We want a robotic jellyfish nightlight that kids from about eight build themselves at the kitchen table, then keep beside the bed. Parents buy it as a gift with some mechanics to learn from, so part of the works should stay visible. They'll have one cross-head screwdriver, and no glue or solder. The dome and tentacles should turn, the tentacles should swirl rather than just ride round, and the head should bob by at least 3 mm. In the main dance the tentacles go round once in 5 to 10 seconds, with a bob every 3 to 6. I'd like three different dances that the child can choose between. The light runs through six colours, each for 5 to 15 seconds. There should also be a setting where everything stops and the light stays on in the colour it has reached, and of course off.

It has to stay under 215 mm tall, fit a 95 mm circle on the shelf, weigh less than 200 g and stand on a 10 degree slope. It runs from any USB-C charger at 5 V, about 1.1 W, with no batteries. Cable grips go up to 12.35 x 6.5 mm, so leave room for those. Children will hold the head still, pull at it and press it down while it runs. That mustn't break anything, and it should carry on when they let go.

Plan on 50,000 kits a year. It's a mid-priced product, so cost matters, but it can't feel flimsy. We have a toolroom and a moulding hall, plus the usual trade suppliers: sheet metal, turned parts, die casting, extrusion, springs, stampings, foam, circuit boards, motors, plating and packaging.

## Design

**What the jellyfish asks for**

There are three slow motions and a colour change, all in a light lamp on a small foot. The load cases are the head's weight on the lift, a hand that holds the dome or tentacles, and a hand that presses down. I estimate 80 g for everything that rises and 80 g for the base.

**One motor for turning, bobbing and colour**

1. *One size 130 motor drives everything.* Separate motors for turning, lift and colour would add 2 × 18 g to about 160 g. That nearly uses up the 200 g limit before any controller is added.

2. *The motor lies in the base.* In the head it would raise the lifted mass from 80 to 98 g, and its 20 × 25 mm can would shade the dome. With it below, 80 g at about 150 mm and 80 g at about 15 mm put the centre of mass near 83 mm. The foot's radius is 39 mm, so the lamp tips at about atan(39/83) = 25°.

3. *A worm, then module 0.5 spur gears.* The reduction to the tall 26-tooth gear is 28 × (28/12)² × 26/12 = 330. The shaft up the post turns at 6000/305 = 20 rpm.
   - Needed at the 26-tooth gear: about 5 N mm for the head and 7 for the cam, both estimates.
   - Available: 0.4 N mm × 330 × 0.2 efficiency = 26 N mm.

   The gears are acetal, most of those in the base on 2 mm steel pins, which needs no separate bearings.

**A thin post that carries drive and light**

4. *An obround post, 8 × 14.5 mm.* A 2 mm hexagonal steel shaft runs up its front and the lamp's four wires up its rear. A round tube holding both side by side would look nearly twice as wide from the front. The obround also stops the head from turning in its guide. The post is two ABS halves with 1.2 mm walls, so it closes round shaft and lead.

5. *The hub never turns.* The wires therefore need no slip ring, only a loop in the base for the lift.

**Bobbing without losing the drive**

6. *The whole post rises on a face cam.* Its track has a 5.5 mm radius and rises 4 mm, a slope of atan(2/5.5) = 20°. Two rods guide the carriage in the tray. Weight alone gives 0.78 N to bring it down, so two long springs add 0.74 to 1.0 N against friction.

7. *The shaft's gear slides along the tall gear.* At the top of the stroke 1.8 mm of full teeth still overlap. Both gears have pointed tooth ends, because they meet end-on when the child closes the base.

**Tentacles that swirl but don't tangle**

8. *Each tentacle hangs from a planet gear.* Fixed to a turntable they would only ride round. Sun 64, planets 20 and ring 104 fit together (64 + 2 × 20 = 104), and (64 + 104)/8 = 21 is whole, so eight planets space evenly.

9. *Timing marks.* The TPU tentacles wander up to 9.8 mm from their axes, which stand 16.1 mm apart. Facing each other they would clash. Turned alike, their closest middles are (21 − 9.8) × 2 sin 22.5° = 8.6 mm apart, about 5 mm clear after thickness and slope. A pointer on each planet faces an arrow on the carrier.

**Three dances from one key**

10. *A key locks sun, carrier or ring.* Over the sun it also pushes the drive gear down into the carrier's inner teeth. Elsewhere a short spring lifts that gear into the sun.
    - Sun fixed: carrier, tentacles and dome all turn.
    - Carrier fixed: the tentacles spin in place.
    - Ring fixed: the dome rests.

**Six colours without a chip**

11. *A rotating wiper under the board.* A controller would need firmware. Here, stopping the motor holds the colour. Two contacts 60° apart run over three segments and give three single and three mixed colours. Foam squeezed from 2.5 to 1.75 mm presses the silver-plated bronze plate up with about 2 N.

**Small hands**

12. *Two slips in the head's drive.* The dome lies loose on the ring frame. Four dogs with 45° flanks turn it, and it rides up on them when held. Sprung jaws in the hexagon gear let the shaft click round at about 30 N mm, well before the motor stalls. A resettable fuse cuts a stalled motor.

**Making 50,000 a year**

- Injection moulded: clear PC for tray, carrier, ring frame and top cover, translucent PC for the dome, ABS for base cover, post and hub, acetal for gears and key, TPU for tentacles, PP for the lamp's cap. Most deep faces have 0.6° of draft, and most notches where mould halves shut on each other lean 3°. Pin gates keep off the running faces, many of them in wells.
- Contact plate stamped, foam die cut, springs coiled, hexagonal shaft sawn from drawn bar and plated.
- Bought: motor with worm, LED with lead, connectors, switch, 2 × 14 mm pins, and ten identical 2.2 × 6.5 mm screws.

**Putting it together**

1. At the factory: solder the board and the motor's two wires, and press the hexagonal shaft into the drive shaft.
2. Pins, gears, foam, contact plate, motor and board go into the tray from above. The gear housing shuts them in with two screws.
3. Build the head on its hub: carrier, drive, sun, planets by their marks, ring, top cover, lamp, key.
4. Close the post round shaft and lead. Fit bottom cover, collars, base cover, carriage, hexagon gear and keeper.
5. Plug in the lamp, lower head and cover onto the tray, and drive four screws from below.
6. Snap in the tentacles and lay on the dome.

For a new dance, lift off the dome and move the key. For service, undo the four lower screws.

**Check against the brief**

- Height: met, 190 mm, and 194 at the top of the bob.
- Shelf circle: met by the lamp itself, about 85 mm over the switch knob. The cable's plug stands out further at the rear.
- Mass: about 160 g estimated, to be weighed.
- Slope: about 25° estimated, to be tested.
- Main dance: met at the motor's rated speed, with a turn in 7.0 s, a bob of 4 mm every 4.6 s and a colour for 9.7 s.
- Three dances, six colours, light alone and off: met. The third dance is slow, 18 s a turn.
- Supply: met for power, in running at most (0.15 + 0.06) A × 5 V = 1.05 W even with all three of the lamp's colours lit; the wiper lights no more than two. Not met yet for running from any charger: a USB-C charger gives no 5 V until it finds a 5.1 kΩ resistor to ground on a CC pin, so the board must get one on each of the socket's two. The circuit doesn't include them yet.
- Cable grip: met, with 0.3 mm or more all round, even for a grip with square corners.
- Home assembly: met for tools, with one screwdriver and no glue or solder. Whether an eight-year-old manages every step is to be tested.
- Visible works: met, through the clear tray.
- Cost: not costed; moulds, bought parts and packaging have to be priced before release.
- Sturdy feel: not shown. How far the thin post gives under a hand has to be worked out, then tried on moulded samples.
- Rough hands: not met yet for hard pressing, nor for a long hold of the head, which could trip the motor's fuse; otherwise to be tested. The clutch guards the head but not the lift. If hard pressing stalls the motor, 1.8 × 330 × 0.2 / 6.5 = 18 N falls on 1.7 mm of the last pinion's teeth, near acetal's yield, until the fuse trips. The lamp may then have to be switched off for the fuse to cool before it carries on. Before release the cam's drive needs a slip clutch of its own that lets go well before the motor stalls; its torque has to be worked out and tested, and it may cost a moulding and some room in the base.

Other trade-offs:
- The clutch may slip anywhere from 20 to 50 N mm with tolerance and friction.
- The motor's fuse holds 0.16 A against 0.15 A running, so a warm room or a slipping clutch could trip it. Before release it must give way to a cut-out that lets the motor run in a warm room and while a clutch slips, yet stops it when it stalls; a larger resettable fuse can't be trusted to do both. The current at which it cuts out, and how it starts the motor again once the hand lets go, have to be worked out and tested. The model doesn't yet have this cut-out or the slip clutch for the cam's drive.
- A planet set well off its mark lets tentacles touch, so the building instructions must have all eight checked before the ring gear goes on and hides the arrows.
- The dome falls off if the lamp is turned over.

design.py (build123d, millimetres) builds the pieces and their assembly, and ends with product, the parts list, where each made piece names the folder of its shop programs. Its other words: bodies: what moves as one, the first standing still; joins: how the copies of a body hold; joints: a tree, each at 0 in the pose drawn; after: joints that move first; holds_by: the pair that keeps a setting, or hand, or load; loose: taken away before the rest moves; loops: pins that close a linkage; couples: gears, screws, belts and cables; followers: pushed along until they touch; springs: their two ends; cables: drawn only; order: each copy with the way it comes from, and how far; show: about six seconds of the product at work; comes_out: pulls right out; limbs: a latch, tab or flap that bends as part of its piece; yearly: how many are made in a year; spec: the ratings, loads, sizes and flows of such a product; turn: leaves its place by turning; drives: what moves each axis; tools: tool points with their payload. Part 1 of 3:

FILE: design.py
"""Robotic jellyfish nightlight: one motor turns a planetary head, bobs it up and down and wipes through six colours."""
import math

from build123d import *


CUT = Mode.SUBTRACT
UP = (Align.CENTER, Align.CENTER, Align.MIN)
AXIS = (0, 0)
DRAFT = 0.6  # degrees, on bosses, bores and other deep faces
SHUT_OFF = 3  # degrees, on the edges of notches where the halves of a mould shut on each other
GRIP = 0.08  # interference of a push fit, on the diameter; a barb or a neighbouring piece keeps each one from coming apart
HEX_GRIP, RIB_GRIP = 0.07, 0.04  # of the hexagonal shaft, and of the round shafts between their ribs
PLAY, PIN_PLAY = 0.2, 0.12  # clearance of a running fit, on the diameter; less under the small gears, to keep their teeth in mesh
SNAP_ROOM = 0.2  # how far the collars and the lamp's cap can go past their barbs
WELL_D, WELL_DEPTH, SHALLOW_WELL = 1.5, 0.5, 0.3  # dimples that sink the moulds' pin gates below the running faces
GATE_FLAT = 0.5  # depth of the flats that sink the edge gates of round pieces


def polar(radius, angle, origin=AXIS):
    return (origin[0] + radius * math.cos(math.radians(angle)), origin[1] + radius * math.sin(math.radians(angle)))


def circle_of(count, radius, first=0):
    return [polar(radius, first + 360 * k / count) for k in range(count)]


def bearing(a, b):
    return math.degrees(math.atan2(b[1] - a[1], b[0] - a[0]))


# ---- Base: heights from the table
BASE_R, SEAM_Z, RIM_Z, BASE_WALL = 40.5, 11.5, 35.2, 1.7
FOOT_R, RIM_R, FOOT_EDGE, RIM_EDGE = 40.2, 40.1, 1.2, 1.2
CROWN = 1.5  # rise of the rippled top at its middle
RIPPLE_PITCH, RIPPLE_FIRST, RIPPLE_SWING, RIPPLE_HALF = 15.8, -2, 9.7, 19.5  # crests: spacing, middle one, sway, half wave
RIPPLE_DEPTH, RIPPLE_CREST, RIPPLE_R, RIPPLE_FADE = 1.7, 0.8, 38.3, 4
TONGUE_Z, TONGUE_W, TONGUE_WALL = 6.5, 27.6, 1.35  # the cover's tongue behind the clear wall
PAD_X, PAD_W, PAD_Z, PAD_T, TRAY_RIB_W = 8.8, 7.6, 8.2, 0.25, 0.9  # two pads on the tongue, and the tray's rib between them
FLOOR_Z = 1.8
PILLAR_CIRCLE, PILLAR_FIRST = 34.2, -57
PILLARS = circle_of(4, PILLAR_CIRCLE, PILLAR_FIRST)
PILLAR_D, PILLAR_Z, PILLAR_SEAT, PILLAR_NEST = 7.5, 24, 1.4, 0.8
NEST_L, PILLAR_HOLE = 5.2, 2.6  # the nests are radial slots, which centre the cover however it shrinks; screw holes to ISO 273 medium
PORT_W, PORT_H, PORT_R = 13.6, 7.6, 1  # room for the largest grip of a USB Type-C plug, 12.35 x 6.5, at the rear
SLEEVE_Z, SLEEVE_H = 32.6, 5  # the post's guide
SCREW_PILOT, PC_PILOT, SCREW_CLEAR, SCREW_WELL, SCREW_BOSS = 1.8, 1.9, 2.4, 4.8, 4.8  # for tapping screws 2.2 x 6.5

# ---- Post
POST_W, POST_L = 8, 14.5
POST_WALL = 1.2
COLLAR_H, COLLAR_CHAMFER, LOWER_COLLAR_Z = 7.8, 0.8, 37
COLLAR_WALL = 1.45
SNUG = 0.03  # gap a side between the post and its collars
BARB, BARB_W, BARB_Z, BARB_Y = 0.36, 2.2, 2.4, (1.9, -1.9)  # barbs inside the lower and the upper collar
POST_Z, LIP_W, LIP_OUT = 21.9, 5.6, 1.3  # foot of the post and the lips at its top
TOE_Y = -1.6  # in front of this the foot goes through the carriage's plate; behind it, it stands on the plate
POST_PEGS, POST_RIBS, POST_PEG_D = range(13, 119, 15), (3, 65, 124), 2  # from the post's foot
HOOK, HOOK_W, HOOK_T, HOOK_H = 0.5, 3.2, 1.2, 1.6  # snap hooks: barb, width at the root, thickness and nose
SHAFT_AT, WIRES_AT = (0, -4.5), (0, 4.2)  # the shaft runs up the front of the post, the lead up the rear
HEX_AF, HEX_LENGTH, HEX_OUT = 2, 134, 3  # the shaft stands out 3 below the post
HEX_ROUND, HEX_CHAMFER = 1.2, 0.3  # the corners of its ends are broken in the tumbler
STROKE = 4

# ---- Gears, all module 0.5
MODULE, PRESSURE_ANGLE, THINNING, SHIFT = 0.5, 20, 0.06, 0.3
Z_WORM_GEAR, Z_WHEEL, Z_PINION, Z_CAM, Z_TALL, Z_HEX, Z_IDLER, Z_LED = 18, 28, 12, 36, 26, 24, 28, 36
Z_DRIVE, Z_INNER, Z_SUN, Z_PLANET, Z_RING = 14, 32, 64, 20, 104
PIN_D, PIN_LENGTH, PIN_Z, HIGH_PIN_Z = 2, 14, 1.1, 6.5
HUB_D, FACE, TIER, END_PLAY, THRUST = 4.4, 2, 2.5, 0.1, 0.2
TIERS = [3.6 + TIER * k for k in range(4)]  # undersides of the four layers of wheels
DOUBLE_H = 2 * TIER - END_PLAY
GEARS_TOP = TIERS[3] + FACE + THRUST
GEAR_GATE, SPOKE_R = (3.15, 0), 3.3  # in the web or on a spoke, outside the thrust face
HEX_POINT, TALL_POINT, POINT_THINNING = 0.8, 0.5, 0.45  # pointed ends of the teeth that meet as the base is closed


def tier_seat(tier):
    return TIERS[0] + TIER * tier - THRUST - END_PLAY


def centres(a, b):
    return MODULE * (a + b) / 2


# Pins in the base, each placed from the gear that it meshes with
TALL_AT = polar(centres(Z_HEX, Z_TALL), -90, SHAFT_AT)
CAM_AT = polar(centres(Z_TALL, Z_CAM), 32, TALL_AT)
THIRD_AT = polar(centres(Z_TALL, Z_PINION), -42, TALL_AT)
SECOND_AT = polar(centres(Z_WHEEL, Z_PINION), 207, THIRD_AT)
FIRST_AT = polar(centres(Z_WHEEL, Z_PINION), 155, SECOND_AT)
WORM_GEAR_AT = polar(centres(Z_WHEEL, Z_WORM_GEAR), 106, FIRST_AT)
COLOUR_A = polar(centres(Z_CAM, Z_WHEEL), 44, CAM_AT)
COLOUR_B = polar(centres(Z_WHEEL, Z_PINION), 122, COLOUR_A)
LED_GEAR_AT = polar(centres(Z_IDLER, Z_LED), 139, COLOUR_B)
# Each pin, with the lowest and the highest tier that its gears take up
PINS = [(WORM_GEAR_AT, 0, 3), (FIRST_AT, 0, 1), (SECOND_AT, 1, 2), (THIRD_AT, 2, 3), (COLOUR_A, 0, 3), (COLOUR_B, 0, 2)]
HIGH_PINS = [CAM_AT, TALL_AT]  # these stand on taller seats

# ---- Motor of size 130 with its worm
MOTOR_D, MOTOR_FLATS, MOTOR_BODY, MOTOR_CAP, MOTOR_TABS = 20.1, 15.1, 25, 5, 3
MOTOR_BOSS, MOTOR_BOSS_H, MOTOR_SHAFT, MOTOR_SHAFT_L, MOTOR_TAB_X = 6.1, 1.6, 2, 9.5, 6.6
WORM_D, WORM_FROM, WORM_LENGTH, WORM_MESH, WORM_THINNING = 5, 2.5, 7, 6, 0.22
WORM_LEAD = math.pi * MODULE
MOTOR_X = WORM_GEAR_AT[0] - (WORM_D / 2 + MODULE * (Z_WORM_GEAR / 2 + SHIFT))
MOTOR_Y, MOTOR_Z = WORM_GEAR_AT[1] + WORM_MESH, 9.6
CRADLE_W, CRADLE_WALL, CRADLE_PLAY = 8.8, 1.3, 0.1
MOTOR_TOP, MOTOR_BAY = MOTOR_Z + MOTOR_FLATS / 2, MOTOR_D + 0.5

# ---- Gear housing, cam and carriage
HOUSING_Z, HOUSING_T, HOUSING_R, HOUSING_REAR = 14.2, 1.5, 35, 13.5
HOUSING_SCREWS = [(23, -17), (-0.5, 10.5)]
DOWELS, DOWEL_D, DOWEL_TOP = [(28, -10), (-22, -22.5)], 3.2, 23  # they take the housing before it meets the round shafts
BRIDGE_Y, BRIDGE_W, HOOD_R, HOOD_WALL, HOOD_ANGLE, TALL_TOP = -1, 8, 7.3, 1.3, 225, 24.9
CAM_TRACK, CAM_WIDTH, CAM_LOW, FOOT_D = 5.5, 2.2, 16, 2.6
FOOT_AT = polar(CAM_TRACK, bearing(CAM_AT, SHAFT_AT), CAM_AT)
CAM_SLOPE = math.degrees(math.atan(STROKE / 2 / CAM_TRACK))
CARRIAGE_T, SOCKET_H, KEEPER_Z, KEEPER_T, KEEPER_GATE = 1.5, 4.6, 16.2, 1.3, (0, 1.8)
CARRIAGE_Z, CARRIAGE_TOP = POST_Z, POST_Z + CARRIAGE_T
CARRIAGE_PEGS, CARRIAGE_PEG_D = [(-7.5, -9.5), (-2.6, 4.3), (2.6, 4.3)], 2
RODS, ROD_D, ROD_TIP_Z, ROD_BOSS_D, ROD_BOSS_Z = [(-7.4, 7.8), (7.4, 7.8)], 4.4, 1.6, 6.9, 9.4
ROD_ROOT_D, ROD_STEP_Z, SPRING_Z, SPRING_PIN_D, SPRING_PIN_Z = 6.4, 10.6, 11.8, 2.8, 26  # the rods' hollow roots hold the springs
# Each long spring presses the carriage down on the cam with 0.37 N at the bottom of the stroke and 0.5 N at its top
LONG_SPRING = dict(wire=0.25, outer=3.8, active_coils=24, free_length=32.5, fitted_length=SLEEVE_Z - SPRING_Z)
# The hexagon gear is the slip clutch: its jaws let the shaft click round at about 30 N mm; the head takes 5, and its teeth bear 80
HEX_GEAR_Z, JAW_T, JAW_H, JAW_ROOM, JAW_GATE = KEEPER_Z + KEEPER_T + END_PLAY, 1.1, 3, 9, (2.3, 1.5)
HEX_GEAR_H = CARRIAGE_Z - END_PLAY - HEX_GEAR_Z
POST_HOOKS = dict(flank=POST_W / 2 - POST_WALL - SNUG, y=1, root=CARRIAGE_TOP, catch=CARRIAGE_TOP + 6)  # of the carriage, inside the post's foot
KEEPER_HOOKS = dict(flank=7.4, y=1.5, root=KEEPER_Z, catch=CARRIAGE_TOP + END_PLAY)  # of the keeper, through the carriage
NOTCH_W, NOTCH_H = 3.6, 4.4  # where the lead leaves the post

# ---- Board, switch and colour wiper
BOARD_Z, BOARD_T, BOARD_R, BOARD_LEFT, BOARD_RIGHT, BOARD_FRONT = 8.3, 1.6, 37.7, -10.5, 24.5, 13.8
BOARD_TOP, BOARD_BITE = BOARD_Z + BOARD_T, 8  # the bite clears the colour train
BOARD_PEGS, BOARD_HOLE = [(-7.5, 17.5), (21.8, 21.4), (-7.8, 32.5)], 2.2
BOARD_CLAMPS = [(-3.5, 15.3), (9.5, 15.3)]  # feet of the gear housing
BOARD_PIN_AT, BOARD_RIB_ANGLE = (21.8, 24.5), 104  # a pin and a rib of the base cover hold the board's rear down
USB_AT, USB_W, USB_H, USB_L = (0, 34.6), 8.94, 3.2, 6.8  # USB Type-C receptacle, mouth 8.34 x 2.56
USB_LEGS = [(x, y) for x in (-4.32, 4.32) for y in (3, -0.8)]
MOTOR_PLUG_AT, MOTOR_PINS, MOTOR_PLUG_H = (-7.8, 25), (-1, 1), 7.6  # JST PH
LAMP_PLUG_AT, LAMP_PINS, LAMP_PLUG_H = (-1.6, 23.5), (-1.5, -0.5, 0.5, 1.5), 6.3  # JST SH
LAMP_PLUG_W, LAMP_PLUG_T, LAMP_HEADER_H, LAMP_PLUG_X = 5, 2.8, 4.25, -0.45  # small enough to pass through the head on its lead
SWITCH_ANGLE, SWITCH_R, SWITCH_STEP = 62, 31.5, 2
SWITCH_AT = polar(SWITCH_R, SWITCH_ANGLE)
SWITCH_L, SWITCH_W, SWITCH_H, LEVER_X, LEVER_Y, LEVER_H = 10.6, 4.4, 4.5, 2, 1.5, 4
SWITCH_PINS, SWITCH_LEGS, SWITCH_PIN_HOLE, SWITCH_LEG_HOLE = (-3, -1, 1, 3), (-5.1, 5.1), 0.9, 1.5
KNOB_W, KNOB_H, KNOB_OUT, SHIELD_W = 4, 5.6, 1.5, 13
STUB_D, FOAM_D, FOAM_T, FOAM_Z = 3.6, 10, 2.5, 5.95  # soft microcellular PU with under 2% set; squeezed by 30%, it gives 2 N
PLATE_R, PLATE_T, PLATE_Z, PLATE_BEND, TAB_W, TAB_LENGTH = 6, 0.3, 7.7, 0.9, 2.4, 4.2
CONTACT_R, CONTACT_ANGLE, CONTACT_D, CONTACT_ROUND = 2.5, 30, 0.8, 0.25
COMMON_R = 2 * polar(CONTACT_R, CONTACT_ANGLE)[0]  # so each of the three contacts takes a third of the foam's force
CONTACTS = [polar(CONTACT_R, CONTACT_ANGLE), polar(CONTACT_R, -CONTACT_ANGLE), polar(COMMON_R, 180)]  # two colours and the return
CONTACT_H, TAB_Y, TAB_SLOT = BOARD_Z - PLATE_Z - PLATE_T, 7.3, 0.85

# ---- Head: heights from HEAD_Z, the underside of its black drum
HEAD_Z, NECK_H, DRUM_R = 146, 3.6, 10.8
DRUM_WALL, DRUM_FLOOR, POST_TOP = 1.1, 1.3, 3.4
DRUM_SCREWS, HUB_SCREWS = [(-7.65, 0), (7.65, 0)], [(-4.1, 0.8), (4.1, 0.8)]
HEAD_WELL, HUB_SEAT_T, COVER_SINK = 4.35, 1, 0.35  # wells and seats that leave each screw two diameters of thread
HUB_FLANGE_R, HUB_JOURNAL_R, HUB_R, HUB_INNER_R, HUB_BOSS_D = 11.9, 9.2, 7.5, 6.5, 4.4
WAY_AT, WAY_W, WAY_T = (0, 4.3), LAMP_PLUG_W + 0.5, LAMP_PLUG_T + 0.5  # the way of the lamp's plug and lead through the head
FLANGE_Z, DISC_Z, DISC_TOP, LOW_TEETH_Z, HUB_SPLIT, HIGH_TEETH_Z = 8, 9.6, 11.2, 11.4, 14.3, 15.6
MESH_Z, MESH_H, WORKS_TOP, COVER_Z, COVER_T, ROOF_Z, ROOF_T = 11.6, 3, 18.1, 18.4, 1.4, 23.8, 1.3
SEAT_T, DRIVE_FACE, DRIVE_POCKET, SHIFT_TRAVEL = 1.2, 2, 8.8, 4.3
DRIVE_JOURNAL, DRIVE_COLLAR, DRIVE_COLLAR_Z, DRIVE_TIP = 4.3, 5.6, 7, 2.2
TRAPEZOID, LANDS_D = [(-1.75, -1.2), (1.75, -1.2), (1.1, 1.55), (-1.1, 1.55)], 3.4  # keyed length of the drive shaft; its round corners guide the gear switch
DRIVE_GATE, SWITCH_GATE, SUN_GATE, WIDE_WELL_D = (0, -2.15), (0, -3.7), (10.4, 0), 2.2
SHORT_SPRING = dict(wire=0.25, outer=4.2, active_coils=7, free_length=10.5, fitted_length=LOW_TEETH_Z - FLANGE_Z)  # 0.56 N down, 0.22 N up
CARRIER_R, CARRIER_ANGLE, PLANETS, ORBIT_R = 35.5, -109, 8, centres(Z_SUN, Z_PLANET)
CARRIER_BORE_R, CARRIER_PEG_D, PLANET_Z, PLANET_D = 10.6, 4.7, 5.3, 4.85
CARRIER_RIM, CARRIER_FLAT = 1.4, CARRIER_R - GATE_FLAT  # the rim's wall, and the flat that keeps its gate off the ring frame
MARK_R, MARK_SIZE, MARK_DEPTH = 28, 1.2, 0.3  # timing marks of the planets
RING_R, RING_FLANGE_R, RING_PEGS, RING_PEG_D = 28.3, 33.2, circle_of(4, 31, 15), 2.5
RING_PEG_HOLE = 2.9  # ISO 273 medium: the frame's bore centres the ring gear, and the pegs only turn the frame
FRAME_R, COVER_R = 37, 34.5
KEY_SOCKETS = [(12.3, -90), (ORBIT_R, 150), (29, 30)]  # radius and angle over sun, carrier and ring
KEY_AT, KEY_POCKETS, KEY_POCKET_D, KEY_POCKET_Z = polar(*KEY_SOCKETS[0]), 12, 2.5, 16.3
KEY_D, KEY_TIP_D, KEY_LUG_R, KEY_LUG_W, KEY_LUG_H, KEY_WING_W, KEY_WING_H = 3.9, 2.2, 3.2, 1.5, 1.4, 13, 4.6  # the wing just clears the dome in the ring's socket
KEY_ARM, KEY_FOOT_R, KEY_FOOT_H, NUB_D, NUB_H = 0.8, 3.9, 0.45, 1.2, 0.25  # the wing's two sprung arms click over nubs on the roof
TIP_PLAY = 0.4  # under the key's tip and under the drive gear
TURRET_D, TURRET_WALL, SWITCH_SLEEVE, SWITCH_ARM = 7.2, 1.2, 5.2, 2.4
STOP_W, TURRET_RIB_R, TURRET_RIB_L = 1.5, 2.95, 1.8  # the key's stops; over the carrier they are ribs
ROOF_TOP, ARM_TOP = ROOF_Z + ROOF_T, ROOF_Z - SHIFT_TRAVEL
LED_AT, LED_SEAT_D, LED_D, LED_FLANGE, LED_H, LED_LEG = (0, 4.6), 6.4, 5, 5.8, 8.6, 3  # 5 mm lamp
CAP_SKIRT, CAP_SHOULDER, CAP_R, CAP_BODY_R = 2.8, 2, 4.4, 3.7
CAP_HOOKS = dict(flank=-CAP_R - 0.05, y=LED_AT[1], root=COVER_Z + COVER_T, catch=ROOF_TOP + CAP_SHOULDER + SNAP_ROOM, width=2.7)
LED_FLAT, LED_PINS = 2.55, [1.27 * (1.5 - k) for k in range(4)]  # flat of its flange and its four legs, counted from the flat
LED_CORES = ("red", "white", "green", "blue")  # on those legs; the second, with the white core, is the common anode
LEG_SLOT_L, LEG_SLOT_W = 4.9, 2  # room in the seat for the row of legs and their joints

# ---- Dome: radius and height of its outside, from the shoulder to the crown
DOME = [(38.45, 16.4), (37.5, 22), (34.5, 28), (28.8, 34), (18.7, 40), (0, 44)]
SHOULDER_Z, BAND_Z, BAND_R, SKIRT_R, HEM_R = DOME[0][1], 14.6, 38.6, 38.75, 38.95
LOBES, LOBE_DEPTH, DOME_ANGLE, HEM_ROUND = 4, 4.4, -46, 0.4
DOME_WALL, LEDGE_R, DOME_PLAY = 1.4, 36.3, 0.35  # the dome lies on a ledge
DOG_W, DOG_H = 4, 1.2  # four dogs turn it; held by a hand, it rides up their 45 degree flanks

# ---- Tentacle: depth under the planet, then its middle's offset outward and along the orbit
TENTACLE = [(0, -0.1, 0), (4, 0.3, -0.3), (13, 4, -0.4), (25, 6, 3.5), (37, 4.9, 7.5), (49, 1.5, 9.7), (61, -2.1, 8.9), (73, -4.2, 5.7), (83, -3.8, 2.8), (93, -1.9, 0.7), (102, 0.3, -0.1)]
TENTACLE_ROOT, TENTACLE_TIP = 4.4, 1.2
ROOT_D, ROOT_FLAT, ROOT_LENGTH, BEAD, BEAD_H = 3, 1, 6, 0.3, 1.3  # keyed peg with a barb that snaps over the planet's ledge


# ================= Features that many pieces share
def lean(height, draft=DRAFT):
    return abs(height) * math.tan(math.radians(draft))


def boss(d, root, tip, places=(AXIS,), mode=Mode.ADD, draft=DRAFT):
    """Round bosses or cored holes, d across at the height root and narrowing toward the height tip."""
    radii = (d / 2, d / 2 - lean(tip - root, draft))[:: 1 if tip > root else -1]
    with Locations(*[(x, y, min(root, tip)) for x, y in places]):
        if draft:
            Cone(*radii, abs(tip - root), align=UP, mode=mode)
        else:
            Cylinder(d / 2, abs(tip - root), align=UP, mode=mode)


def plain(d, low, high, places=(AXIS,), mode=Mode.ADD):
    """Short or gripping rounds, which go without draft."""
    boss(d, low, high, places, mode, draft=0)


def bore(d, low, high, places=(AXIS,)):
    plain(d, low, high, places, CUT)


def pilot(mouth, floor, places, d=SCREW_PILOT):
    """Cored holes in which the tapping screws cut their threads."""
    boss(d + 0.05, mouth, floor, places, CUT)


def ribbed_bore(d, low, high, places, rib=0.5):
    """Holes that centre a pin of diameter d on three ribs, which crush where the pin is the larger."""
    with BuildSketch(Plane.XY.offset(low)) as sketch:
        with Locations(*places):
            Circle((d + PIN_PLAY) / 2)
            with PolarLocations((d + rib) / 2, 3):
                Circle(rib / 2, mode=CUT)
    extrude(sketch.sketch, high - low, mode=CUT)


def lead_in(d, z, way, places=(AXIS,), size=0.3):
    """Chamfers the mouth of a hole that opens at z, upward (way 1) or downward (-1)."""
    boss(d + 2 * size, z, z - way * size, places, CUT, draft=45)


def gate_well(place, z, way, d=WELL_D, depth=WELL_DEPTH):
    """A dimple in a face at z that looks up (way 1) or down (-1)."""
    boss(d, z, z - way * depth, [place], CUT, draft=15)


def peg(d, root, tip, places=(AXIS,), nose=0.3):
    """Straight pegs with a chamfered nose."""
    shoulder = tip - math.copysign(nose, tip - root)
    plain(d, root, shoulder, places)
    boss(d, shoulder, tip, places, draft=45)


def section(points):
    """A half section through the z axis, from radii and heights."""
    with BuildSketch(Plane.XZ) as sketch:
        with BuildLine():
            Polyline(*points, close=True)
        make_face()
    return sketch.sketch


def obround(grow, z):
    """The post's outline at height z, larger by grow all round."""
    with BuildSketch(Plane.XY.offset(z)) as sketch:
        SlotOverall(POST_L + 2 * grow, POST_W + 2 * grow, rotation=90)
    return sketch.sketch


def sleeve(grow, root, tip, mode=Mode.ADD, draft=DRAFT):
    """A boss or hole of the post's outline that narrows from root to tip."""
    extrude(obround(grow, root), abs(tip - root), dir=(0, 0, tip - root), taper=draft, mode=mode)


def block(width, depth, root, tip, at=AXIS, angle=0, mode=Mode.ADD, draft=DRAFT):
    """A rib or a pocket, width x depth at root, that narrows toward tip."""
    with BuildSketch(Plane.XY.offset(root)) as sketch:
        with Locations(at):
            Rectangle(width, depth, rotation=angle)
    extrude(sketch.sketch, abs(tip - root), dir=(0, 0, tip - root), taper=draft, mode=mode)


def rounded_outline(corners, radius, z):
    """A plate that reaches radius beyond its corner points."""
    with BuildSketch(Plane.XY.offset(z)) as sketch:
        with BuildLine():
            Polyline(*corners, close=True)
        make_face()
        offset(amount=radius)
    return sketch.sketch


def hexagon(across_flats, z):
    with BuildSketch(Plane.XY.offset(z)) as sketch:
        RegularPolygon(across_flats / 2, 6, major_radius=False)
    return sketch.sketch


def flatted(d, flat, z):
    """A D section with its flat toward +y."""
    with BuildSketch(Plane.XY.offset(z)) as sketch:
        Circle(d / 2)
        with Locations((0, flat + d / 2)):
            Rectangle(d, d, mode=CUT)
    return sketch.sketch


def trapezoid(grow, z):
    with BuildSketch(Plane.XY.offset(z)) as sketch:
        Polygon(*TRAPEZOID, align=None)
        if grow:
            offset(amount=grow, kind=Kind.INTERSECTION)
        Circle(LANDS_D / 2 + grow, mode=Mode.INTERSECT)
    return sketch.sketch


def teeth(count, z, shift=0.0, inner=False, phase=0.0, pointed=False):
    """Involute outline at height z with a tooth at the angle phase. inner: the room inside an internal gear. pointed: what is left at a pointed end."""
    pitch, angle = MODULE * count / 2, math.radians(PRESSURE_ANGLE)
    base = pitch * math.cos(angle)
    tip = pitch + MODULE * (shift + (1.25 if inner else -0.2 if pointed else 1))
    root = pitch + MODULE * (shift - (0.9 if inner else 1.25))
    thick = MODULE * (math.pi / 2 + 2 * shift * math.tan(angle)) + (THINNING if inner else -THINNING) - POINT_THINNING * pointed
    start = base if base - root > 0.1 else root

    def point(radius, tooth, side):
        roll = math.acos(min(base / radius, 1))
        half = thick / 2 / pitch + math.tan(angle) - angle - math.tan(roll) + roll
        return (*polar(radius, phase + 360 * tooth / count + side * math.degrees(half)), z)

    edges, middle = [], (start + tip) / 2
    for k in range(count):
        rising, falling = ([point(r, k, side) for r in (start, middle, tip)[::-side]] for side in (-1, 1))
        foot, heel, following = point(root, k, -1), point(root, k, 1), point(root, k + 1, -1)
        edges += [Edge.make_line(foot, rising[0])] if start > root else []
        edges += [Edge.make_three_point_arc(*rising), Edge.make_line(rising[2], falling[0]), Edge.make_three_point_arc(*falling)]
        edges += [Edge.make_line(falling[2], heel)] if start > root else []
        edges.append(Edge.make_line(heel, following))
    return Face(Wire(edges))


def toothed(count, low, high, shift=0.0, inner=False, phase=0.0):
    extrude(teeth(count, low, shift, inner, phase), high - low, dir=(0, 0, 1), mode=CUT if inner else Mode.ADD)


def tooth_points(count, full, end, shift):
    """The teeth run out to points between two heights, so that they find their neighbour's gaps end on."""
    loft([teeth(count, full, shift), teeth(count, end, shift, pointed=True)], ruled=True)


def pin_bore(height):
    """The running bore of a gear on a 2 mm round shaft."""
    bore(PIN_D + PIN_PLAY, 0, height)
    lead_in(PIN_D + PIN_PLAY, 0, -1)


# ================= Base
def port(mode=CUT, depth=5):
    """Widest at the seam: its sides lean in, in the tray as in the cover."""
    with BuildSketch(Plane.XZ.offset(-BOARD_R + 1)) as sketch:
        for turn in (0, 180):
            with Locations(Pos(0, SEAM_Z) * Rot(0, 0, turn)):
                Trapezoid(PORT_W, PORT_H / 2, 90 - SHUT_OFF, align=(Align.CENTER, Align.MIN))
        bottom, _, top = sketch.vertices().group_by(Axis.Y)
        fillet(bottom + top, PORT_R)
    extrude(sketch.sketch, depth, dir=(0, 1, 0), mode=mode)


def switch_slot(mode=CUT):
    height = KNOB_H + 0.3
    width = KNOB_W + 2 * (SWITCH_STEP + PLAY + lean(height, SHUT_OFF))
    block(6, width, SEAM_Z, SEAM_Z + height, polar(BASE_R - BASE_WALL + 1, SWITCH_ANGLE), SWITCH_ANGLE, mode, draft=SHUT_OFF)


def post_way(mode=CUT):
    sleeve(PLAY / 2 + lean(SLEEVE_H), SLEEVE_Z, SLEEVE_Z + SLEEVE_H, mode)


def make_tray():
    inside = BASE_R - BASE_WALL
    with BuildPart() as tray:
        revolve(section([(0, 0), (FOOT_R, 0), (BASE_R, SEAM_Z), (inside, SEAM_Z), (inside - 0.2, FLOOR_Z), (0, FLOOR_Z)]), Axis.Z)
        fillet(tray.edges().group_by(Axis.Z)[0], FOOT_EDGE)
        fillet(tray.edges().filter_by_position(Axis.Z, FLOOR_Z - 0.01, FLOOR_Z + 0.01), 0.5)
        with BuildPart():  # rib behind the middle of the front wall
            revolve(section([(inside - 0.2 - PAD_T, FLOOR_Z), (inside + 0.5, FLOOR_Z), (inside + 0.5, SEAM_Z), (inside - PAD_T, SEAM_Z)]), Axis.Z)
            block(TRAY_RIB_W + lean(SEAM_Z), BASE_R / 2, FLOOR_Z, SEAM_Z, (0, -BASE_R), mode=Mode.INTERSECT)
        # pillars for the four closing screws, tied to the wall
        boss(PILLAR_D, FLOOR_Z, PILLAR_Z + PILLAR_NEST, PILLARS)
        for place in PILLARS:
            angle = bearing(AXIS, place)
            block(2.6, 4.8, FLOOR_Z, SEAM_Z, polar(inside - 0.6, angle), angle)
        boss(SCREW_WELL + 0.2, 0, PILLAR_Z - PILLAR_SEAT, PILLARS, CUT)
        bore(PILLAR_HOLE, PILLAR_Z - PILLAR_SEAT, PILLAR_Z, PILLARS)
        with BuildSketch(Plane.XY.offset(PILLAR_Z)):
            with PolarLocations(PILLAR_CIRCLE, len(PILLARS), PILLAR_FIRST):
                SlotOverall(NEST_L, SCREW_BOSS)
        extrude(amount=PILLAR_NEST, mode=CUT)
        # seats of the round shafts: three ribs hold each upright without the strain that would craze the PC; the gear housing and the cam shut them in
        for place, tier, _ in PINS:
            boss(HUB_D + 0.1, FLOOR_Z, tier_seat(tier), [place])
            ribbed_bore(PIN_D - RIB_GRIP, PIN_Z, tier_seat(tier), [place])
            lead_in(PIN_D - PIN_PLAY, tier_seat(tier), 1, [place])
        boss(HUB_D + 0.1, FLOOR_Z, tier_seat(2), HIGH_PINS)
        boss(PIN_D + 2.05, tier_seat(2), tier_seat(3), HIGH_PINS, draft=1)
        ribbed_bore(PIN_D - RIB_GRIP, HIGH_PIN_Z, tier_seat(3), HIGH_PINS)
        lead_in(PIN_D - PIN_PLAY, tier_seat(3), 1, HIGH_PINS)
        boss(HUB_D / 2, 0, HIGH_PIN_Z - 1.5, HIGH_PINS, CUT)
        peg(STUB_D, FLOOR_Z, TIERS[0] + 0.8, [LED_GEAR_AT])
        boss(3.2, FLOOR_Z, tier_seat(3), [FOOT_AT])  # backs the cam when a hand presses on the dome
        # guides of the carriage's rods
        boss(ROD_BOSS_D, FLOOR_Z, ROD_BOSS_Z, RODS)
        boss(ROD_D + PLAY, ROD_BOSS_Z, PIN_Z, RODS, CUT)
        lead_in(ROD_D + PIN_PLAY, ROD_BOSS_Z, 1, RODS, 0.5)
        # dowels and posts of the gear housing, posts of the board
        boss(DOWEL_D, FLOOR_Z, DOWEL_TOP - 1, DOWELS)
        boss(DOWEL_D - 2 * lean(DOWEL_TOP - 1 - FLOOR_Z), DOWEL_TOP - 1, DOWEL_TOP, DOWELS, draft=35)
        boss(SCREW_BOSS, FLOOR_Z, HOUSING_Z, HOUSING_SCREWS)
        pilot(HOUSING_Z, FLOOR_Z + 1, HOUSING_SCREWS, PC_PILOT)
        boss(4, FLOOR_Z, BOARD_Z, BOARD_PEGS)
        peg(BOARD_HOLE - PIN_PLAY, BOARD_Z, BOARD_TOP + 0.6, BOARD_PEGS)
        # motor cradle: two pads and two forks for the motor's bearing bosses
        for y in (4, MOTOR_BODY - MOTOR_CAP - 3):
            block(CRADLE_W, 2, FLOOR_Z, MOTOR_Z - MOTOR_FLATS / 2, (MOTOR_X, MOTOR_Y + y), draft=0)
        for y, top in ((-CRADLE_WALL / 2 - CRADLE_PLAY, HOUSING_Z), (MOTOR_BODY + CRADLE_WALL / 2 + CRADLE_PLAY, MOTOR_Z + 2)):
            block(CRADLE_W + 0.2, CRADLE_WALL, FLOOR_Z, top, (MOTOR_X, MOTOR_Y + y))
            block(MOTOR_BOSS + 0.1 + 2 * lean(top - MOTOR_Z), 2, top, MOTOR_Z, (MOTOR_X, MOTOR_Y + y), mode=CUT)
            with Locations((MOTOR_X, MOTOR_Y + y, MOTOR_Z)):
                Cylinder(MOTOR_BOSS / 2 + 0.05, 1.8, rotation=(90, 0, 0), mode=CUT)
        port()
    return tray.part


def crown_height(radius):
    return RIM_Z + CROWN * (1 - (radius / (RIM_R - RIM_EDGE)) ** 2)


def trough(number, drop):
    """What one wavy trough takes out of the base's top: hollow between two crests, running out toward the rim."""
    grid = []
    for x in range(-42, 43, 2):
        crest = RIPPLE_FIRST + number * RIPPLE_PITCH + RIPPLE_SWING * (1 - math.cos(math.pi * x / RIPPLE_HALF)) / 2
        row = []
        for k in range(9):
            y = crest + RIPPLE_PITCH * k / 8
            radius = math.hypot(x, y)
            across = 1 - ((k / 4 - 1) * RIPPLE_PITCH / (RIPPLE_PITCH - RIPPLE_CREST)) ** 2
            inward = 2 * math.tanh((RIPPLE_R - radius) / RIPPLE_FADE / 2)
            depth = -RIPPLE_DEPTH * math.log(math.exp(-3 * across) + math.exp(-3 * inward)) / 3
            row.append((x, y, crown_height(radius) - depth - drop))
        grid.append(row)
    return Solid.extrude(Face.make_surface_from_array_of_points(grid, tol=0.01), (0, 0, 10))


def rippled_drum(wall):
    """The cover's outside (wall 0), or the room inside it."""
    edge = RIM_R - RIM_EDGE
    with BuildPart() as drum:
        with BuildSketch(Plane.XZ):
            with BuildLine():
                Polyline((0, crown_height(0) - wall), (0, SEAM_Z), (BASE_R - wall, SEAM_Z), (RIM_R - wall, crown_height(RIM_R - wall) - wall))
                ThreePointArc((RIM_R - wall, crown_height(RIM_R - wall) - wall), (edge / 2, crown_height(edge / 2) - wall), (0, crown_height(0) - wall))
            make_face()
            if not wall:
                fillet(vertices().sort_by(Axis.X)[-2], RIM_EDGE)
        revolve(axis=Axis.Z)
        for number in range(-3, 3):
            add(trough(number, wall), mode=CUT)
    return drum.part


def tongue():
    """Hangs behind the tray's front wall from a thickening of the cover's; two pads on it bear on that wall."""
    inside, ceiling = BASE_R - BASE_WALL, RIM_Z - 1.2
    with BuildPart(mode=Mode.PRIVATE) as blade:
        revolve(section([(inside - 0.08 - TONGUE_WALL, TONGUE_Z), (inside - 0.22 - PAD_T, TONGUE_Z), (inside - 0.1 - PAD_T, SEAM_Z), (inside + 0.5, SEAM_Z),
                         (inside + 0.5, ceiling), (inside - 0.45 - TONGUE_WALL, ceiling)]), Axis.Z)
        block(TONGUE_W + 2 * lean(ceiling - TONGUE_Z), BASE_R / 2, ceiling, TONGUE_Z, (0, -BASE_R), mode=Mode.INTERSECT)
        for side in (-1, 1):
            with BuildPart():
                revolve(section([(inside - 1, PAD_Z), (inside - 0.18, PAD_Z), (inside - 0.1, SEAM_Z), (inside - 1, SEAM_Z)]), Axis.Z)
                block(PAD_W, BASE_R / 2, SEAM_Z, PAD_Z, (side * PAD_X, -BASE_R), mode=Mode.INTERSECT)
    return blade.part


def make_base_cover():
    with BuildPart() as cover:
        add(rippled_drum(0))
        with BuildPart(mode=CUT):
            add(rippled_drum(BASE_WALL))
            # what stays standing in the room: screw bosses, the post's guide, the springs' seats, and the pin and the rib over the board
            boss(SCREW_BOSS + 0.05, RIM_Z, PILLAR_Z, PILLARS, CUT)
            sleeve(1.6, RIM_Z + CROWN, SLEEVE_Z, CUT)
            plain(LONG_SPRING["outer"] + 0.4, SLEEVE_Z, RIM_Z, RODS, CUT)
            boss(2.5 + 2 * lean(RIM_Z - SEAM_Z), RIM_Z, SEAM_Z, [BOARD_PIN_AT], CUT)
            block(5, 1.2 + 2 * lean(RIM_Z - SEAM_Z), RIM_Z, SEAM_Z, polar(BOARD_R - 0.3, BOARD_RIB_ANGLE), BOARD_RIB_ANGLE, CUT)
        boss(2.5, SEAM_Z, BOARD_TOP + END_PLAY, [BOARD_PIN_AT])
        block(2.2, 1.2, SEAM_Z, BOARD_TOP + END_PLAY, polar(BOARD_R - 1.2, BOARD_RIB_ANGLE), BOARD_RIB_ANGLE)
        boss(SPRING_PIN_D, SLEEVE_Z, SPRING_PIN_Z + 1, RODS)
        boss(SPRING_PIN_D - 2 * lean(SLEEVE_Z - SPRING_PIN_Z - 1), SPRING_PIN_Z + 1, SPRING_PIN_Z, RODS, draft=35)
        add(tongue())
        pilot(PILLAR_Z, RIM_Z - RIPPLE_DEPTH - 1, PILLARS)
        lead_in(SCREW_PILOT, PILLAR_Z, -1, PILLARS)
        post_way()
        port()
        switch_slot()
    return cover.part


def hood_opening():
    """Opens the hood over the 26-tooth gear toward the carriage, and leaves its edges leaning."""
    block(16, 24, TALL_TOP + THRUST + HOOD_WALL, HOUSING_Z + HOUSING_T, polar(-4.5, HOOD_ANGLE, TALL_AT), HOOD_ANGLE, CUT, SHUT_OFF)


def make_gear_housing():
    top, roof = HOUSING_Z + HOUSING_T, TALL_TOP + THRUST
    with BuildPart() as housing:
        with BuildSketch(Plane.XY.offset(HOUSING_Z)):
            Circle(HOUSING_R)
            with Locations((0, HOUSING_REAR + HOUSING_R)):
                Rectangle(2 * HOUSING_R, 2 * HOUSING_R, mode=CUT)
            with Locations((MOTOR_X + MOTOR_BAY / 2, BRIDGE_Y + BRIDGE_W / 2 + 1)):
                Rectangle(HOUSING_R, HOUSING_R, align=(Align.MAX, Align.MIN), mode=CUT)
            with Locations(*PILLARS):
                Circle(PILLAR_D / 2 + 0.5, mode=CUT)
            with Locations(*[(x, y - 1.5) for x, y in BOARD_CLAMPS]):
                SlotOverall(6.6, 3.6, rotation=90)
        extrude(amount=HOUSING_T)
        # bridge that holds the motor down
        block(MOTOR_BAY + 2 * HOOD_WALL, BRIDGE_W, top, MOTOR_TOP + HOUSING_T, (MOTOR_X, BRIDGE_Y), draft=SHUT_OFF)
        block(MOTOR_BAY, 20, HOUSING_Z, MOTOR_TOP, (MOTOR_X, MOTOR_Y + 9.9), mode=CUT, draft=0)
        # hood over the 26-tooth gear, open toward the carriage
        with BuildPart():
            boss(2 * (HOOD_R + HOOD_WALL), top, roof + HOOD_WALL, [TALL_AT])
            hood_opening()
        # bosses that keep the gears down and take the shafts' upper ends
        for place, _, tier in PINS:
            boss(HUB_D - 0.2 * (place == THIRD_AT), HOUSING_Z, tier_seat(tier + 1) + THRUST, [place])
            plain(HUB_D - 0.2, top, top + 0.6, [place])
            bore(PIN_D + 0.1, TIERS[1], PIN_Z + PIN_LENGTH + END_PLAY, [place])
            lead_in(PIN_D + 0.1, tier_seat(tier + 1) + THRUST, -1, [place], 0.5)
        boss(2 * HOOD_R, GEARS_TOP, roof, [TALL_AT], CUT)
        plain(9, roof, roof + HOOD_WALL, [TALL_AT])
        peg(PIN_D, roof, roof - 2.8, [TALL_AT], 0.5)
        bore(2 * CAM_TRACK + CAM_WIDTH + 0.5, HOUSING_Z, top, [CAM_AT])
        bore(DOWEL_D, HOUSING_Z, top, DOWELS)
        lead_in(DOWEL_D, HOUSING_Z, -1, DOWELS, 0.5)
        bore(ROD_ROOT_D + 0.7, HOUSING_Z, top, RODS)
        block(4, 5.4, HOUSING_Z, top, polar(3, 180, RODS[0]), mode=CUT, draft=0)
        bore(SCREW_CLEAR, HOUSING_Z, top, HOUSING_SCREWS)
        boss(2.4, HOUSING_Z, BOARD_TOP, BOARD_CLAMPS)
    return housing.part


def make_worm_gear():
    height = GEARS_TOP - TIERS[0] + THRUST
    with BuildPart() as gear:
        toothed(Z_WORM_GEAR, THRUST, THRUST + 7.9, SHIFT)
        plain(HUB_D, 0, height)
        pin_bore(height)
        gate_well(GEAR_GATE, THRUST, -1)
    return gear.part


def make_double_gear():
    with BuildPart() as gear:
        toothed(Z_WHEEL, THRUST, THRUST + FACE, -SHIFT)
        toothed(Z_PINION, THRUST + FACE, DOUBLE_H, SHIFT)
        plain(HUB_D, 0, THRUST)
        pin_bore(DOUBLE_H)
        gate_well(GEAR_GATE, THRUST, -1)
    return gear.part


def make_idler_gear():
    height = TIER - END_PLAY
    with BuildPart() as gear:
        toothed(Z_IDLER, THRUST, THRUST + FACE, -SHIFT)
        plain(HUB_D, 0, height)
        pin_bore(height)
        gate_well(GEAR_GATE, THRUST, -1)
    return gear.part


def make_tall_gear():
    """26 teeth, long enough for the whole lift, and alike at both ends. Its spokes end below the faces, and one takes the gate."""
    height = TALL_TOP - TIERS[3] + THRUST
    middle = height / 2
    with BuildPart() as gear:
        toothed(Z_TALL, THRUST + TALL_POINT, height - THRUST - TALL_POINT, -SHIFT)
        for end, inward in ((0, 1), (height, -1)):
            face, web = end + inward * THRUST, middle - inward * 0.8
            tooth_points(Z_TALL, face + inward * TALL_POINT, face, -SHIFT)
            boss(9, end, web, mode=CUT)
            boss(HUB_D + 0.2, web, end)
            for angle in (0, 120, 240):
                block(3, 1.2, web, face + inward * WELL_DEPTH, polar(SPOKE_R, angle), angle)
        pin_bore(height)
        lead_in(PIN_D + PIN_PLAY, height, 1)
    return gear.part


def make_cam_gear():
    """Its slanted rim is lowest at +x and lifts the carriage once a turn."""
    datum = TIERS[3] - THRUST
    shaft_top = HIGH_PIN_Z + PIN_LENGTH + END_PLAY - datum
    with BuildPart() as gear:
        boss(2 * CAM_TRACK + CAM_WIDTH + 0.1, THRUST + FACE, CAM_LOW + STROKE + 1 - datum)
        split(bisect_by=Plane(origin=(0, 0, CAM_LOW + STROKE / 2 - datum), z_dir=(STROKE / 2, 0, CAM_TRACK)), keep=Keep.BOTTOM)
        plain(2 * CAM_TRACK + CAM_WIDTH + 2, THRUST + FACE, HOUSING_Z - THRUST - datum)
        boss(2 * CAM_TRACK - CAM_WIDTH, CAM_LOW + STROKE + 1 - datum, THRUST + FACE, mode=CUT)
        toothed(Z_CAM, THRUST, THRUST + FACE, SHIFT)
        plain(HUB_D, 0, THRUST)
        boss(HUB_D + 0.1, THRUST + FACE, shaft_top + 1)  # closed, so that it keeps its shaft down
        pin_bore(shaft_top)
        gate_well(GEAR_GATE, THRUST, -1)
    return gear.part


def make_led_gear():
    low = TIERS[0] - FLOOR_Z
    with BuildPart() as gear:
        toothed(Z_LED, low, low + FACE, SHIFT)
        plain(STUB_D + 3, 0, low)
        bore(STUB_D + PLAY, 0, low + 1)
        lead_in(STUB_D + PLAY, 0, -1)
        plain(FOAM_D + 2, low + FACE, low + FACE + 1.2)  # rim round the foam
        bore(FOAM_D + 0.1, FOAM_Z - FLOOR_Z, low + FACE + 1.2)
        for side in (-1, 1):  # slots whose inner faces centre the contact plate by its tabs
            block(TAB_W + PLAY, TAB_SLOT, low, low + FACE, (0, side * (TAB_Y - PLATE_T - PLAY / 2 + TAB_SLOT / 2)), mode=CUT, draft=0)
    return gear.part


def make_foam_pad():
    with BuildPart() as pad:
        plain(FOAM_D, 0, FOAM_T)
    return pad.part


def make_contact_plate():
    """Silver-plated, with three shallow dimples: two wipe the colour segments, the third the return ring round them."""
    with BuildPart() as plate:
        with BuildSketch(Plane.YZ) as profile:
            with Locations((0, PLATE_T - TAB_LENGTH)):
                Rectangle(2 * TAB_Y, TAB_LENGTH, align=(Align.CENTER, Align.MIN))
                Rectangle(2 * (TAB_Y - PLATE_T), TAB_LENGTH - PLATE_T, align=(Align.CENTER, Align.MIN), mode=CUT)
            fillet(profile.vertices().group_by(Axis.Y)[1], PLATE_BEND)
            fillet(profile.vertices().group_by(Axis.Y)[-1], PLATE_BEND + PLATE_T)
        extrude(amount=TAB_W / 2, both=True)
        plain(2 * PLATE_R, 0, PLATE_T)
        boss(CONTACT_D + 2 * CONTACT_H, PLATE_T, PLATE_T + CONTACT_H, CONTACTS, draft=45)
        boss(CONTACT_D + 2 * CONTACT_H, 0, CONTACT_H, CONTACTS, CUT, draft=45)
        rims = [edge for edge in plate.edges().filter_by(GeomType.CIRCLE) if min(math.dist(tuple(edge.arc_center)[:2], place) for place in CONTACTS) < 0.01]
        fillet(rims, CONTACT_ROUND)
    return plate.part


def make_switch_piece():
    """Built about the lever at the seam's height; +y points out through the wall."""
    wall, fork = BASE_R - BASE_WALL - SWITCH_R, BOARD_TOP + SWITCH_H + 0.4 - SEAM_Z
    with BuildPart() as piece:
        block(SHIELD_W, 1.2, KNOB_H, 0.1, (0, wall - 1.9))
        block(KNOB_W, BASE_WALL + KNOB_OUT + 1.6, KNOB_H, 0.1, (0, wall + (BASE_WALL + KNOB_OUT - 1.6) / 2))
        block(KNOB_W - 2.4, BASE_WALL + KNOB_OUT - 0.4, 0.1, KNOB_H - 1.2, (0, wall + (BASE_WALL + KNOB_OUT - 2) / 2), mode=CUT)
        block(LEVER_X + 2.6, wall, fork, KNOB_H, (0, wall / 2 - 2), draft=0)
        block(LEVER_X - GRIP / 2, LEVER_Y - GRIP / 2, fork, KNOB_H, mode=CUT, draft=0)
    return piece.part


def make_board():
    with BuildPart() as board:
        with BuildSketch():
            Circle(BOARD_R)
            with Locations((BOARD_LEFT, BOARD_FRONT)):
                Rectangle(BOARD_RIGHT - BOARD_LEFT, BOARD_R, align=(Align.MIN, Align.MIN), mode=Mode.INTERSECT)
            with Locations(COLOUR_B):
                Circle(BOARD_BITE, mode=CUT)
            with Locations(*BOARD_PEGS):
                Circle(BOARD_HOLE / 2, mode=CUT)
            with Locations(*[polar(along, 90, MOTOR_PLUG_AT) for along in MOTOR_PINS]):
                Circle(0.75 / 2, mode=CUT)
            for places, d in ((SWITCH_PINS, SWITCH_PIN_HOLE), (SWITCH_LEGS, SWITCH_LEG_HOLE)):
                with Locations(*[polar(x, SWITCH_ANGLE - 90, SWITCH_AT) for x in places]):
                    Circle(d / 2, mode=CUT)
            with Locations(*[(USB_AT[0] + x, USB_AT[1] - y) for x, y in USB_LEGS]):
                SlotOverall(1.2, 0.6, rotation=90, mode=CUT)
        extrude(amount=BOARD_T)
    return board.part


# ================= Carriage and post
def tapering_pair(outline, y, root, width):
    """An outline and its mirror image, both width wide at the height root and narrowing upward."""
    low, high = min(z for _, z in outline), max(z for _, z in outline)
    with BuildPart(mode=Mode.PRIVATE) as pair:
        for side in (-1, 1):
            extrude(section([(side * x, z) for x, z in outline]).moved(Pos(0, y, 0)), width, both=True)
        block(BASE_R, width + 2 * lean(root - low, SHUT_OFF), low, high, (0, y), mode=Mode.INTERSECT, draft=SHUT_OFF)
    return pair.part


def hooks(flank, y, root, catch, width=HOOK_W):
    """Two springy arms, flank either side of the middle, whose barbs point outward at the height catch; inward, if flank is negative."""
    foot, top = flank - lean(catch - root), catch + HOOK_H
    outline = [(foot - HOOK_T, root), (foot, root), (flank, catch), (flank + HOOK, catch), (flank + HOOK, catch + 0.4), (flank - 0.2, top), (flank - HOOK_T + 0.1, top)]
    return tapering_pair(outline, y, root, width)


def under_hooks(flank, y, root, catch, low, width=HOOK_W, reach=1.6):
    """The way by which the mould reaches the undersides of the barbs from the height low."""
    outline = [(flank - lean(catch - low), low), (flank + reach, low), (flank + reach - lean(catch - low, SHUT_OFF), catch), (flank, catch)]
    return tapering_pair(outline, y, root, width)

def make_carriage():
    """Holds the post's foot and stands on the cam; its two rods slide in the tray and hold the long springs."""
    ball = CAM_LOW + FOOT_D / 2 / math.cos(math.radians(CAM_SLOPE))
    grip, rim = CARRIAGE_TOP + SOCKET_H - 0.8, CARRIAGE_TOP + SOCKET_H
    corners = [CARRIAGE_PEGS[0], (FOOT_AT[0], CARRIAGE_PEGS[0][1] + 2), *[(x + math.copysign(0.7, x), y + 0.7) for x, y in RODS[::-1]]]
    with BuildPart() as carriage:
        extrude(rounded_outline(corners, 3.2, CARRIAGE_Z), CARRIAGE_T, dir=(0, 0, 1))
        bore(2 * HOOD_R, CARRIAGE_Z, CARRIAGE_TOP, [TALL_AT])
        bore(HUB_D + 2.4, CARRIAGE_Z, CARRIAGE_TOP, [CAM_AT])  # clear of the cam's hub
        # the post's socket, open below for its toe
        sleeve(CARRIAGE_T, CARRIAGE_TOP, rim)
        with BuildPart(mode=CUT):
            sleeve(-GRIP / 2, CARRIAGE_Z, grip - 1, draft=0)
            sleeve(lean(1) - GRIP / 2, grip, grip - 1)
            block(POST_L, POST_L, CARRIAGE_Z, CARRIAGE_TOP, (0, TOE_Y + END_PLAY + POST_L / 2), mode=CUT, draft=0)
        sleeve(0.3, rim, grip, CUT, draft=math.degrees(math.atan((0.3 + GRIP / 2 - lean(1)) / (rim - grip))))
        block(NOTCH_W, 4, rim, CARRIAGE_TOP, (0, POST_L / 2), mode=CUT)
        add(under_hooks(**POST_HOOKS, low=CARRIAGE_Z), mode=CUT)
        add(hooks(**POST_HOOKS))
        for side in (-1, 1):  # slots for the keeper's hooks
            slot = HOOK_T + HOOK + END_PLAY
            block(slot, HOOK_W, CARRIAGE_Z, CARRIAGE_TOP, (side * (KEEPER_HOOKS["flank"] + END_PLAY - slot / 2), KEEPER_HOOKS["y"]), mode=CUT, draft=0)
        # the rods: wide roots that stand a little lower than the socket and are tied to it, and narrow ends
        boss(ROD_ROOT_D + 0.2, CARRIAGE_TOP, rim - 1, RODS)
        for place in RODS:
            angle = bearing((0, (POST_L - POST_W) / 2), place)
            block(1.6, 2.4, CARRIAGE_TOP, rim - 1.5, polar(-3.1, angle, place), angle)
        boss(ROD_ROOT_D, CARRIAGE_Z, ROD_STEP_Z, RODS)
        boss(ROD_ROOT_D + 1, CARRIAGE_Z, CARRIAGE_Z - 0.6, RODS, draft=45)
        boss(ROD_D, ROD_STEP_Z, ROD_TIP_Z + 0.5, RODS)
        boss(ROD_D + 1.2, ROD_STEP_Z, ROD_STEP_Z - 0.7, RODS, draft=45)
        boss(ROD_D - 2 * lean(ROD_STEP_Z - ROD_TIP_Z - 0.5), ROD_TIP_Z + 0.5, ROD_TIP_Z, RODS, draft=45)
        pocket = LONG_SPRING["outer"] + PLAY + 2 * lean(rim - 1 - SPRING_Z)
        boss(pocket, rim - 1, SPRING_Z, RODS, CUT)
        lead_in(pocket - 0.1, rim - 1, 1, RODS, 0.4)
        boss(ROD_D / 2, SPRING_Z, ROD_TIP_Z + 3.6, RODS, CUT)
        peg(CARRIAGE_PEG_D, CARRIAGE_Z, CARRIAGE_Z - 3.2, CARRIAGE_PEGS)
        boss(FOOT_D + 2 * lean(CARRIAGE_Z - ball), CARRIAGE_Z, ball, [FOOT_AT])
        with Locations((*FOOT_AT, ball)):
            Sphere(FOOT_D / 2, arc_size2=0, align=(Align.CENTER, Align.CENTER, Align.MAX))
    return carriage.part


def make_carriage_keeper():
    """The lower plate of the carriage; the hexagon gear turns on its spigot, between the two."""
    top, spigot = KEEPER_Z + KEEPER_T, HEX_GEAR_Z + HEX_GEAR_H - JAW_H - THRUST
    with BuildPart() as keeper:
        extrude(rounded_outline([CARRIAGE_PEGS[0], (3.1, -7), *CARRIAGE_PEGS[:0:-1]], 2.2, KEEPER_Z), KEEPER_T, dir=(0, 0, 1), taper=2)
        boss(2 * HOOD_R + 0.1, top, KEEPER_Z, [TALL_AT], CUT, draft=2)
        boss(4.1, top, CARRIAGE_Z, CARRIAGE_PEGS, draft=1)
        block(2 * KEEPER_HOOKS["flank"] - HOOK_T, HOOK_W, KEEPER_Z, top, (0, KEEPER_HOOKS["y"]), draft=SHUT_OFF)
        add(hooks(**KEEPER_HOOKS))
        ribbed_bore(CARRIAGE_PEG_D, KEEPER_Z, CARRIAGE_Z, CARRIAGE_PEGS)
        lead_in(CARRIAGE_PEG_D - END_PLAY, CARRIAGE_Z, 1, CARRIAGE_PEGS, 0.35)
        peg(JAW_ROOM - PLAY, top, spigot, [SHAFT_AT], 0.2)
        bore(JAW_ROOM - PLAY - 2.2, KEEPER_Z, spigot, [SHAFT_AT])
        gate_well(KEEPER_GATE, KEEPER_Z, -1, depth=SHALLOW_WELL)
    return keeper.part


def make_hex_gear():
    """Two springy jaws span its rim and grip two flats of the shaft, which is free to slide lengthwise between them."""
    gap, low = HEX_AF - HEX_GRIP, HEX_GEAR_H - JAW_H
    with BuildPart() as gear:
        toothed(Z_HEX, HEX_POINT, HEX_GEAR_H, SHIFT)
        tooth_points(Z_HEX, HEX_POINT, 0, SHIFT)
        bore(JAW_ROOM, 0, low)
        with BuildSketch(Plane.XY.offset(low)) as windows:
            Circle(JAW_ROOM / 2 - 0.1)
            with GridLocations(0, gap + JAW_T, 1, 2):
                Rectangle(JAW_ROOM, JAW_T, mode=CUT)
            fillet(windows.vertices(), 0.45)
        extrude(amount=JAW_H, mode=CUT)
        lead_in(gap, HEX_GEAR_H, 1, size=0.5)
    return gear.part


def make_hex_shaft():
    with BuildPart() as shaft:
        extrude(hexagon(HEX_AF, 0), HEX_LENGTH)
        with BuildPart(mode=Mode.INTERSECT):
            plain(2 * HEX_ROUND, 0, HEX_LENGTH)
            chamfer(edges().filter_by(GeomType.CIRCLE), HEX_CHAMFER)
    return shaft.part


def collar_heights():
    return LOWER_COLLAR_Z, HEAD_Z - NECK_H - COLLAR_H


def lead_notch(mode=CUT, low=0, depth=4):
    """The notch by which the lead leaves the post's foot; its top rises toward the joint of the halves."""
    side, top = NOTCH_W / 2, CARRIAGE_T + NOTCH_H
    outline = section([(-side, low), (side, low), (side, top), (0, top + lean(side, SHUT_OFF)), (-side, top)])
    extrude(outline.moved(Pos(0, POST_L / 2 - 2, 0)), depth, dir=(0, 1, 0), mode=mode)


def post_half(side):
    """The half on the side of +x (1) or -x (-1), built from the post's foot."""
    length, inner = HEAD_Z + POST_TOP - POST_Z, POST_W / 2 - POST_WALL
    with BuildPart() as half:
        sleeve(0, 0, length, draft=0)
        for z, y in zip(collar_heights(), BARB_Y):
            catch, flank = z - POST_Z + BARB_Z - SNAP_ROOM, side * POST_W / 2
            ramp = section([(flank, catch - 2), (flank + side * BARB, catch - 0.3), (flank + side * BARB, catch), (flank, catch)])
            extrude(ramp.moved(Pos(0, y, 0)), BARB_W / 2, both=True)
            stop = z - POST_Z + COLLAR_H  # lugs that the collar comes up against
            block(POST_W + 2 * BARB, BARB_W, stop - BARB_Z, stop - COLLAR_CHAMFER, (0, y), draft=0)
        block(LIP_W, POST_L + 2 * LIP_OUT, length - POST_TOP + DRUM_FLOOR, length, draft=0)
        sleeve(-POST_WALL, 0, length, CUT, draft=0)
        for z in POST_RIBS:  # bearings of the shaft
            with BuildSketch(Plane.XY.offset(z)):
                SlotOverall(POST_L - POST_WALL, POST_W - POST_WALL, rotation=90)
                with Locations((0, -1)):
                    Rectangle(POST_W, POST_L, align=(Align.CENTER, Align.MIN), mode=CUT)
                with Locations(SHAFT_AT):
                    Circle(HEX_AF / math.sqrt(3) + PLAY / 2, mode=CUT)
            extrude(amount=POST_WALL)
        with Locations(*[(0, 0, z) for z in POST_PEGS]):  # bosses of the pegs, which make the halves bend as one
            Cone(POST_PEG_D / 2 + 1, POST_PEG_D / 2 + 1 + lean(inner, 1.5), inner + POST_WALL / 2, rotation=(0, side * 90, 0), align=UP)
        block(POST_L, POST_L, 0, CARRIAGE_T, (0, TOE_Y + POST_L / 2), mode=CUT, draft=0)  # the step behind the toe
        lead_notch()
        window = POST_HOOKS["catch"] - POST_Z
        block(POST_W + 1, HOOK_W + PLAY, window - END_PLAY, window + HOOK_H, (0, POST_HOOKS["y"]), mode=CUT, draft=0)
        split(bisect_by=Plane.YZ, keep=Keep.TOP if side > 0 else Keep.BOTTOM)
        with BuildSketch(Plane.YZ.offset(0)) as pegs:
            with Locations(*[(0, z) for z in POST_PEGS]):
                Circle((POST_PEG_D + GRIP * (side < 0)) / 2)
        extrude(amount=inner - 0.4 * (side < 0), mode=Mode.ADD if side < 0 else CUT)
    return half.part


def make_post_left():
    return post_half(-1)


def make_post_right():
    return post_half(1)


def barb_ways(y, low, high, mode=CUT):
    """Grooves in both flat sides of a bore, in which a pair of the post's barbs lies or passes."""
    block(POST_W + 2 * BARB + 0.08, BARB_W + 0.4, low, high, (0, y), mode=mode, draft=0.55)


def collar_bore(barbs):
    """Narrowest in the middle, with the ledges that the barbs catch."""
    for end in (0, COLLAR_H):
        sleeve(SNUG + lean(COLLAR_H / 2), end, COLLAR_H / 2, CUT)
    barb_ways(barbs, 0, BARB_Z)
    barb_ways(barbs, COLLAR_H, COLLAR_H - BARB_Z)


def make_lower_collar():
    with BuildPart() as collar:
        sleeve(COLLAR_WALL, 0, COLLAR_H - COLLAR_CHAMFER)
        sleeve(COLLAR_WALL - lean(COLLAR_H - COLLAR_CHAMFER), COLLAR_H - COLLAR_CHAMFER, COLLAR_H, draft=35)
        collar_bore(BARB_Y[0])
    return collar.part


def make_upper_collar():
    with BuildPart() as collar:
        sleeve(COLLAR_WALL, COLLAR_H, 0)
        collar_bore(BARB_Y[1])
        for end in (0, COLLAR_H):  # the lower collar's barbs pass right through
            barb_ways(BARB_Y[0], end, COLLAR_H / 2)
    return collar.part


# ================= Head
def make_bottom_cover():
    inside = DRUM_R - DRUM_WALL
    with BuildPart() as cover:
        boss(2 * DRUM_R + 2 * lean(FLANGE_Z), FLANGE_Z, 0)
        sleeve(COLLAR_WALL, 0, -NECK_H)
        boss(2 * inside + 2 * lean(FLANGE_Z), FLANGE_Z, DRUM_FLOOR, mode=CUT)
        for place in DRUM_SCREWS:  # seats of the screws, clear of the post's barbs
            with BuildPart():
                block(6.4, 6.8, DRUM_FLOOR, POST_TOP, place, draft=0)
                plain(2 * DRUM_R - 1, 0, POST_TOP, mode=Mode.INTERSECT)
        bore(HEAD_WELL, 0, POST_TOP - SEAT_T, DRUM_SCREWS)
        bore(SCREW_CLEAR, 0, POST_TOP, DRUM_SCREWS)
        sleeve(SNUG + lean(NECK_H + POST_TOP), -NECK_H, POST_TOP, CUT)
        for y in BARB_Y:
            barb_ways(y, -NECK_H, POST_TOP)
    return cover.part


def lead_way(grow, root, tip, mode=CUT):
    """The way of the lamp's plug through the hub, or the tube round it, larger by grow."""
    with BuildSketch(Plane.XY.offset(root)) as sketch:
        with Locations(WAY_AT):
            RectangleRounded(WAY_W + 2 * grow, WAY_T + 2 * grow, 0.7 + grow)
    extrude(sketch.sketch, abs(tip - root), dir=(0, 0, tip - root), taper=DRAFT, mode=mode)
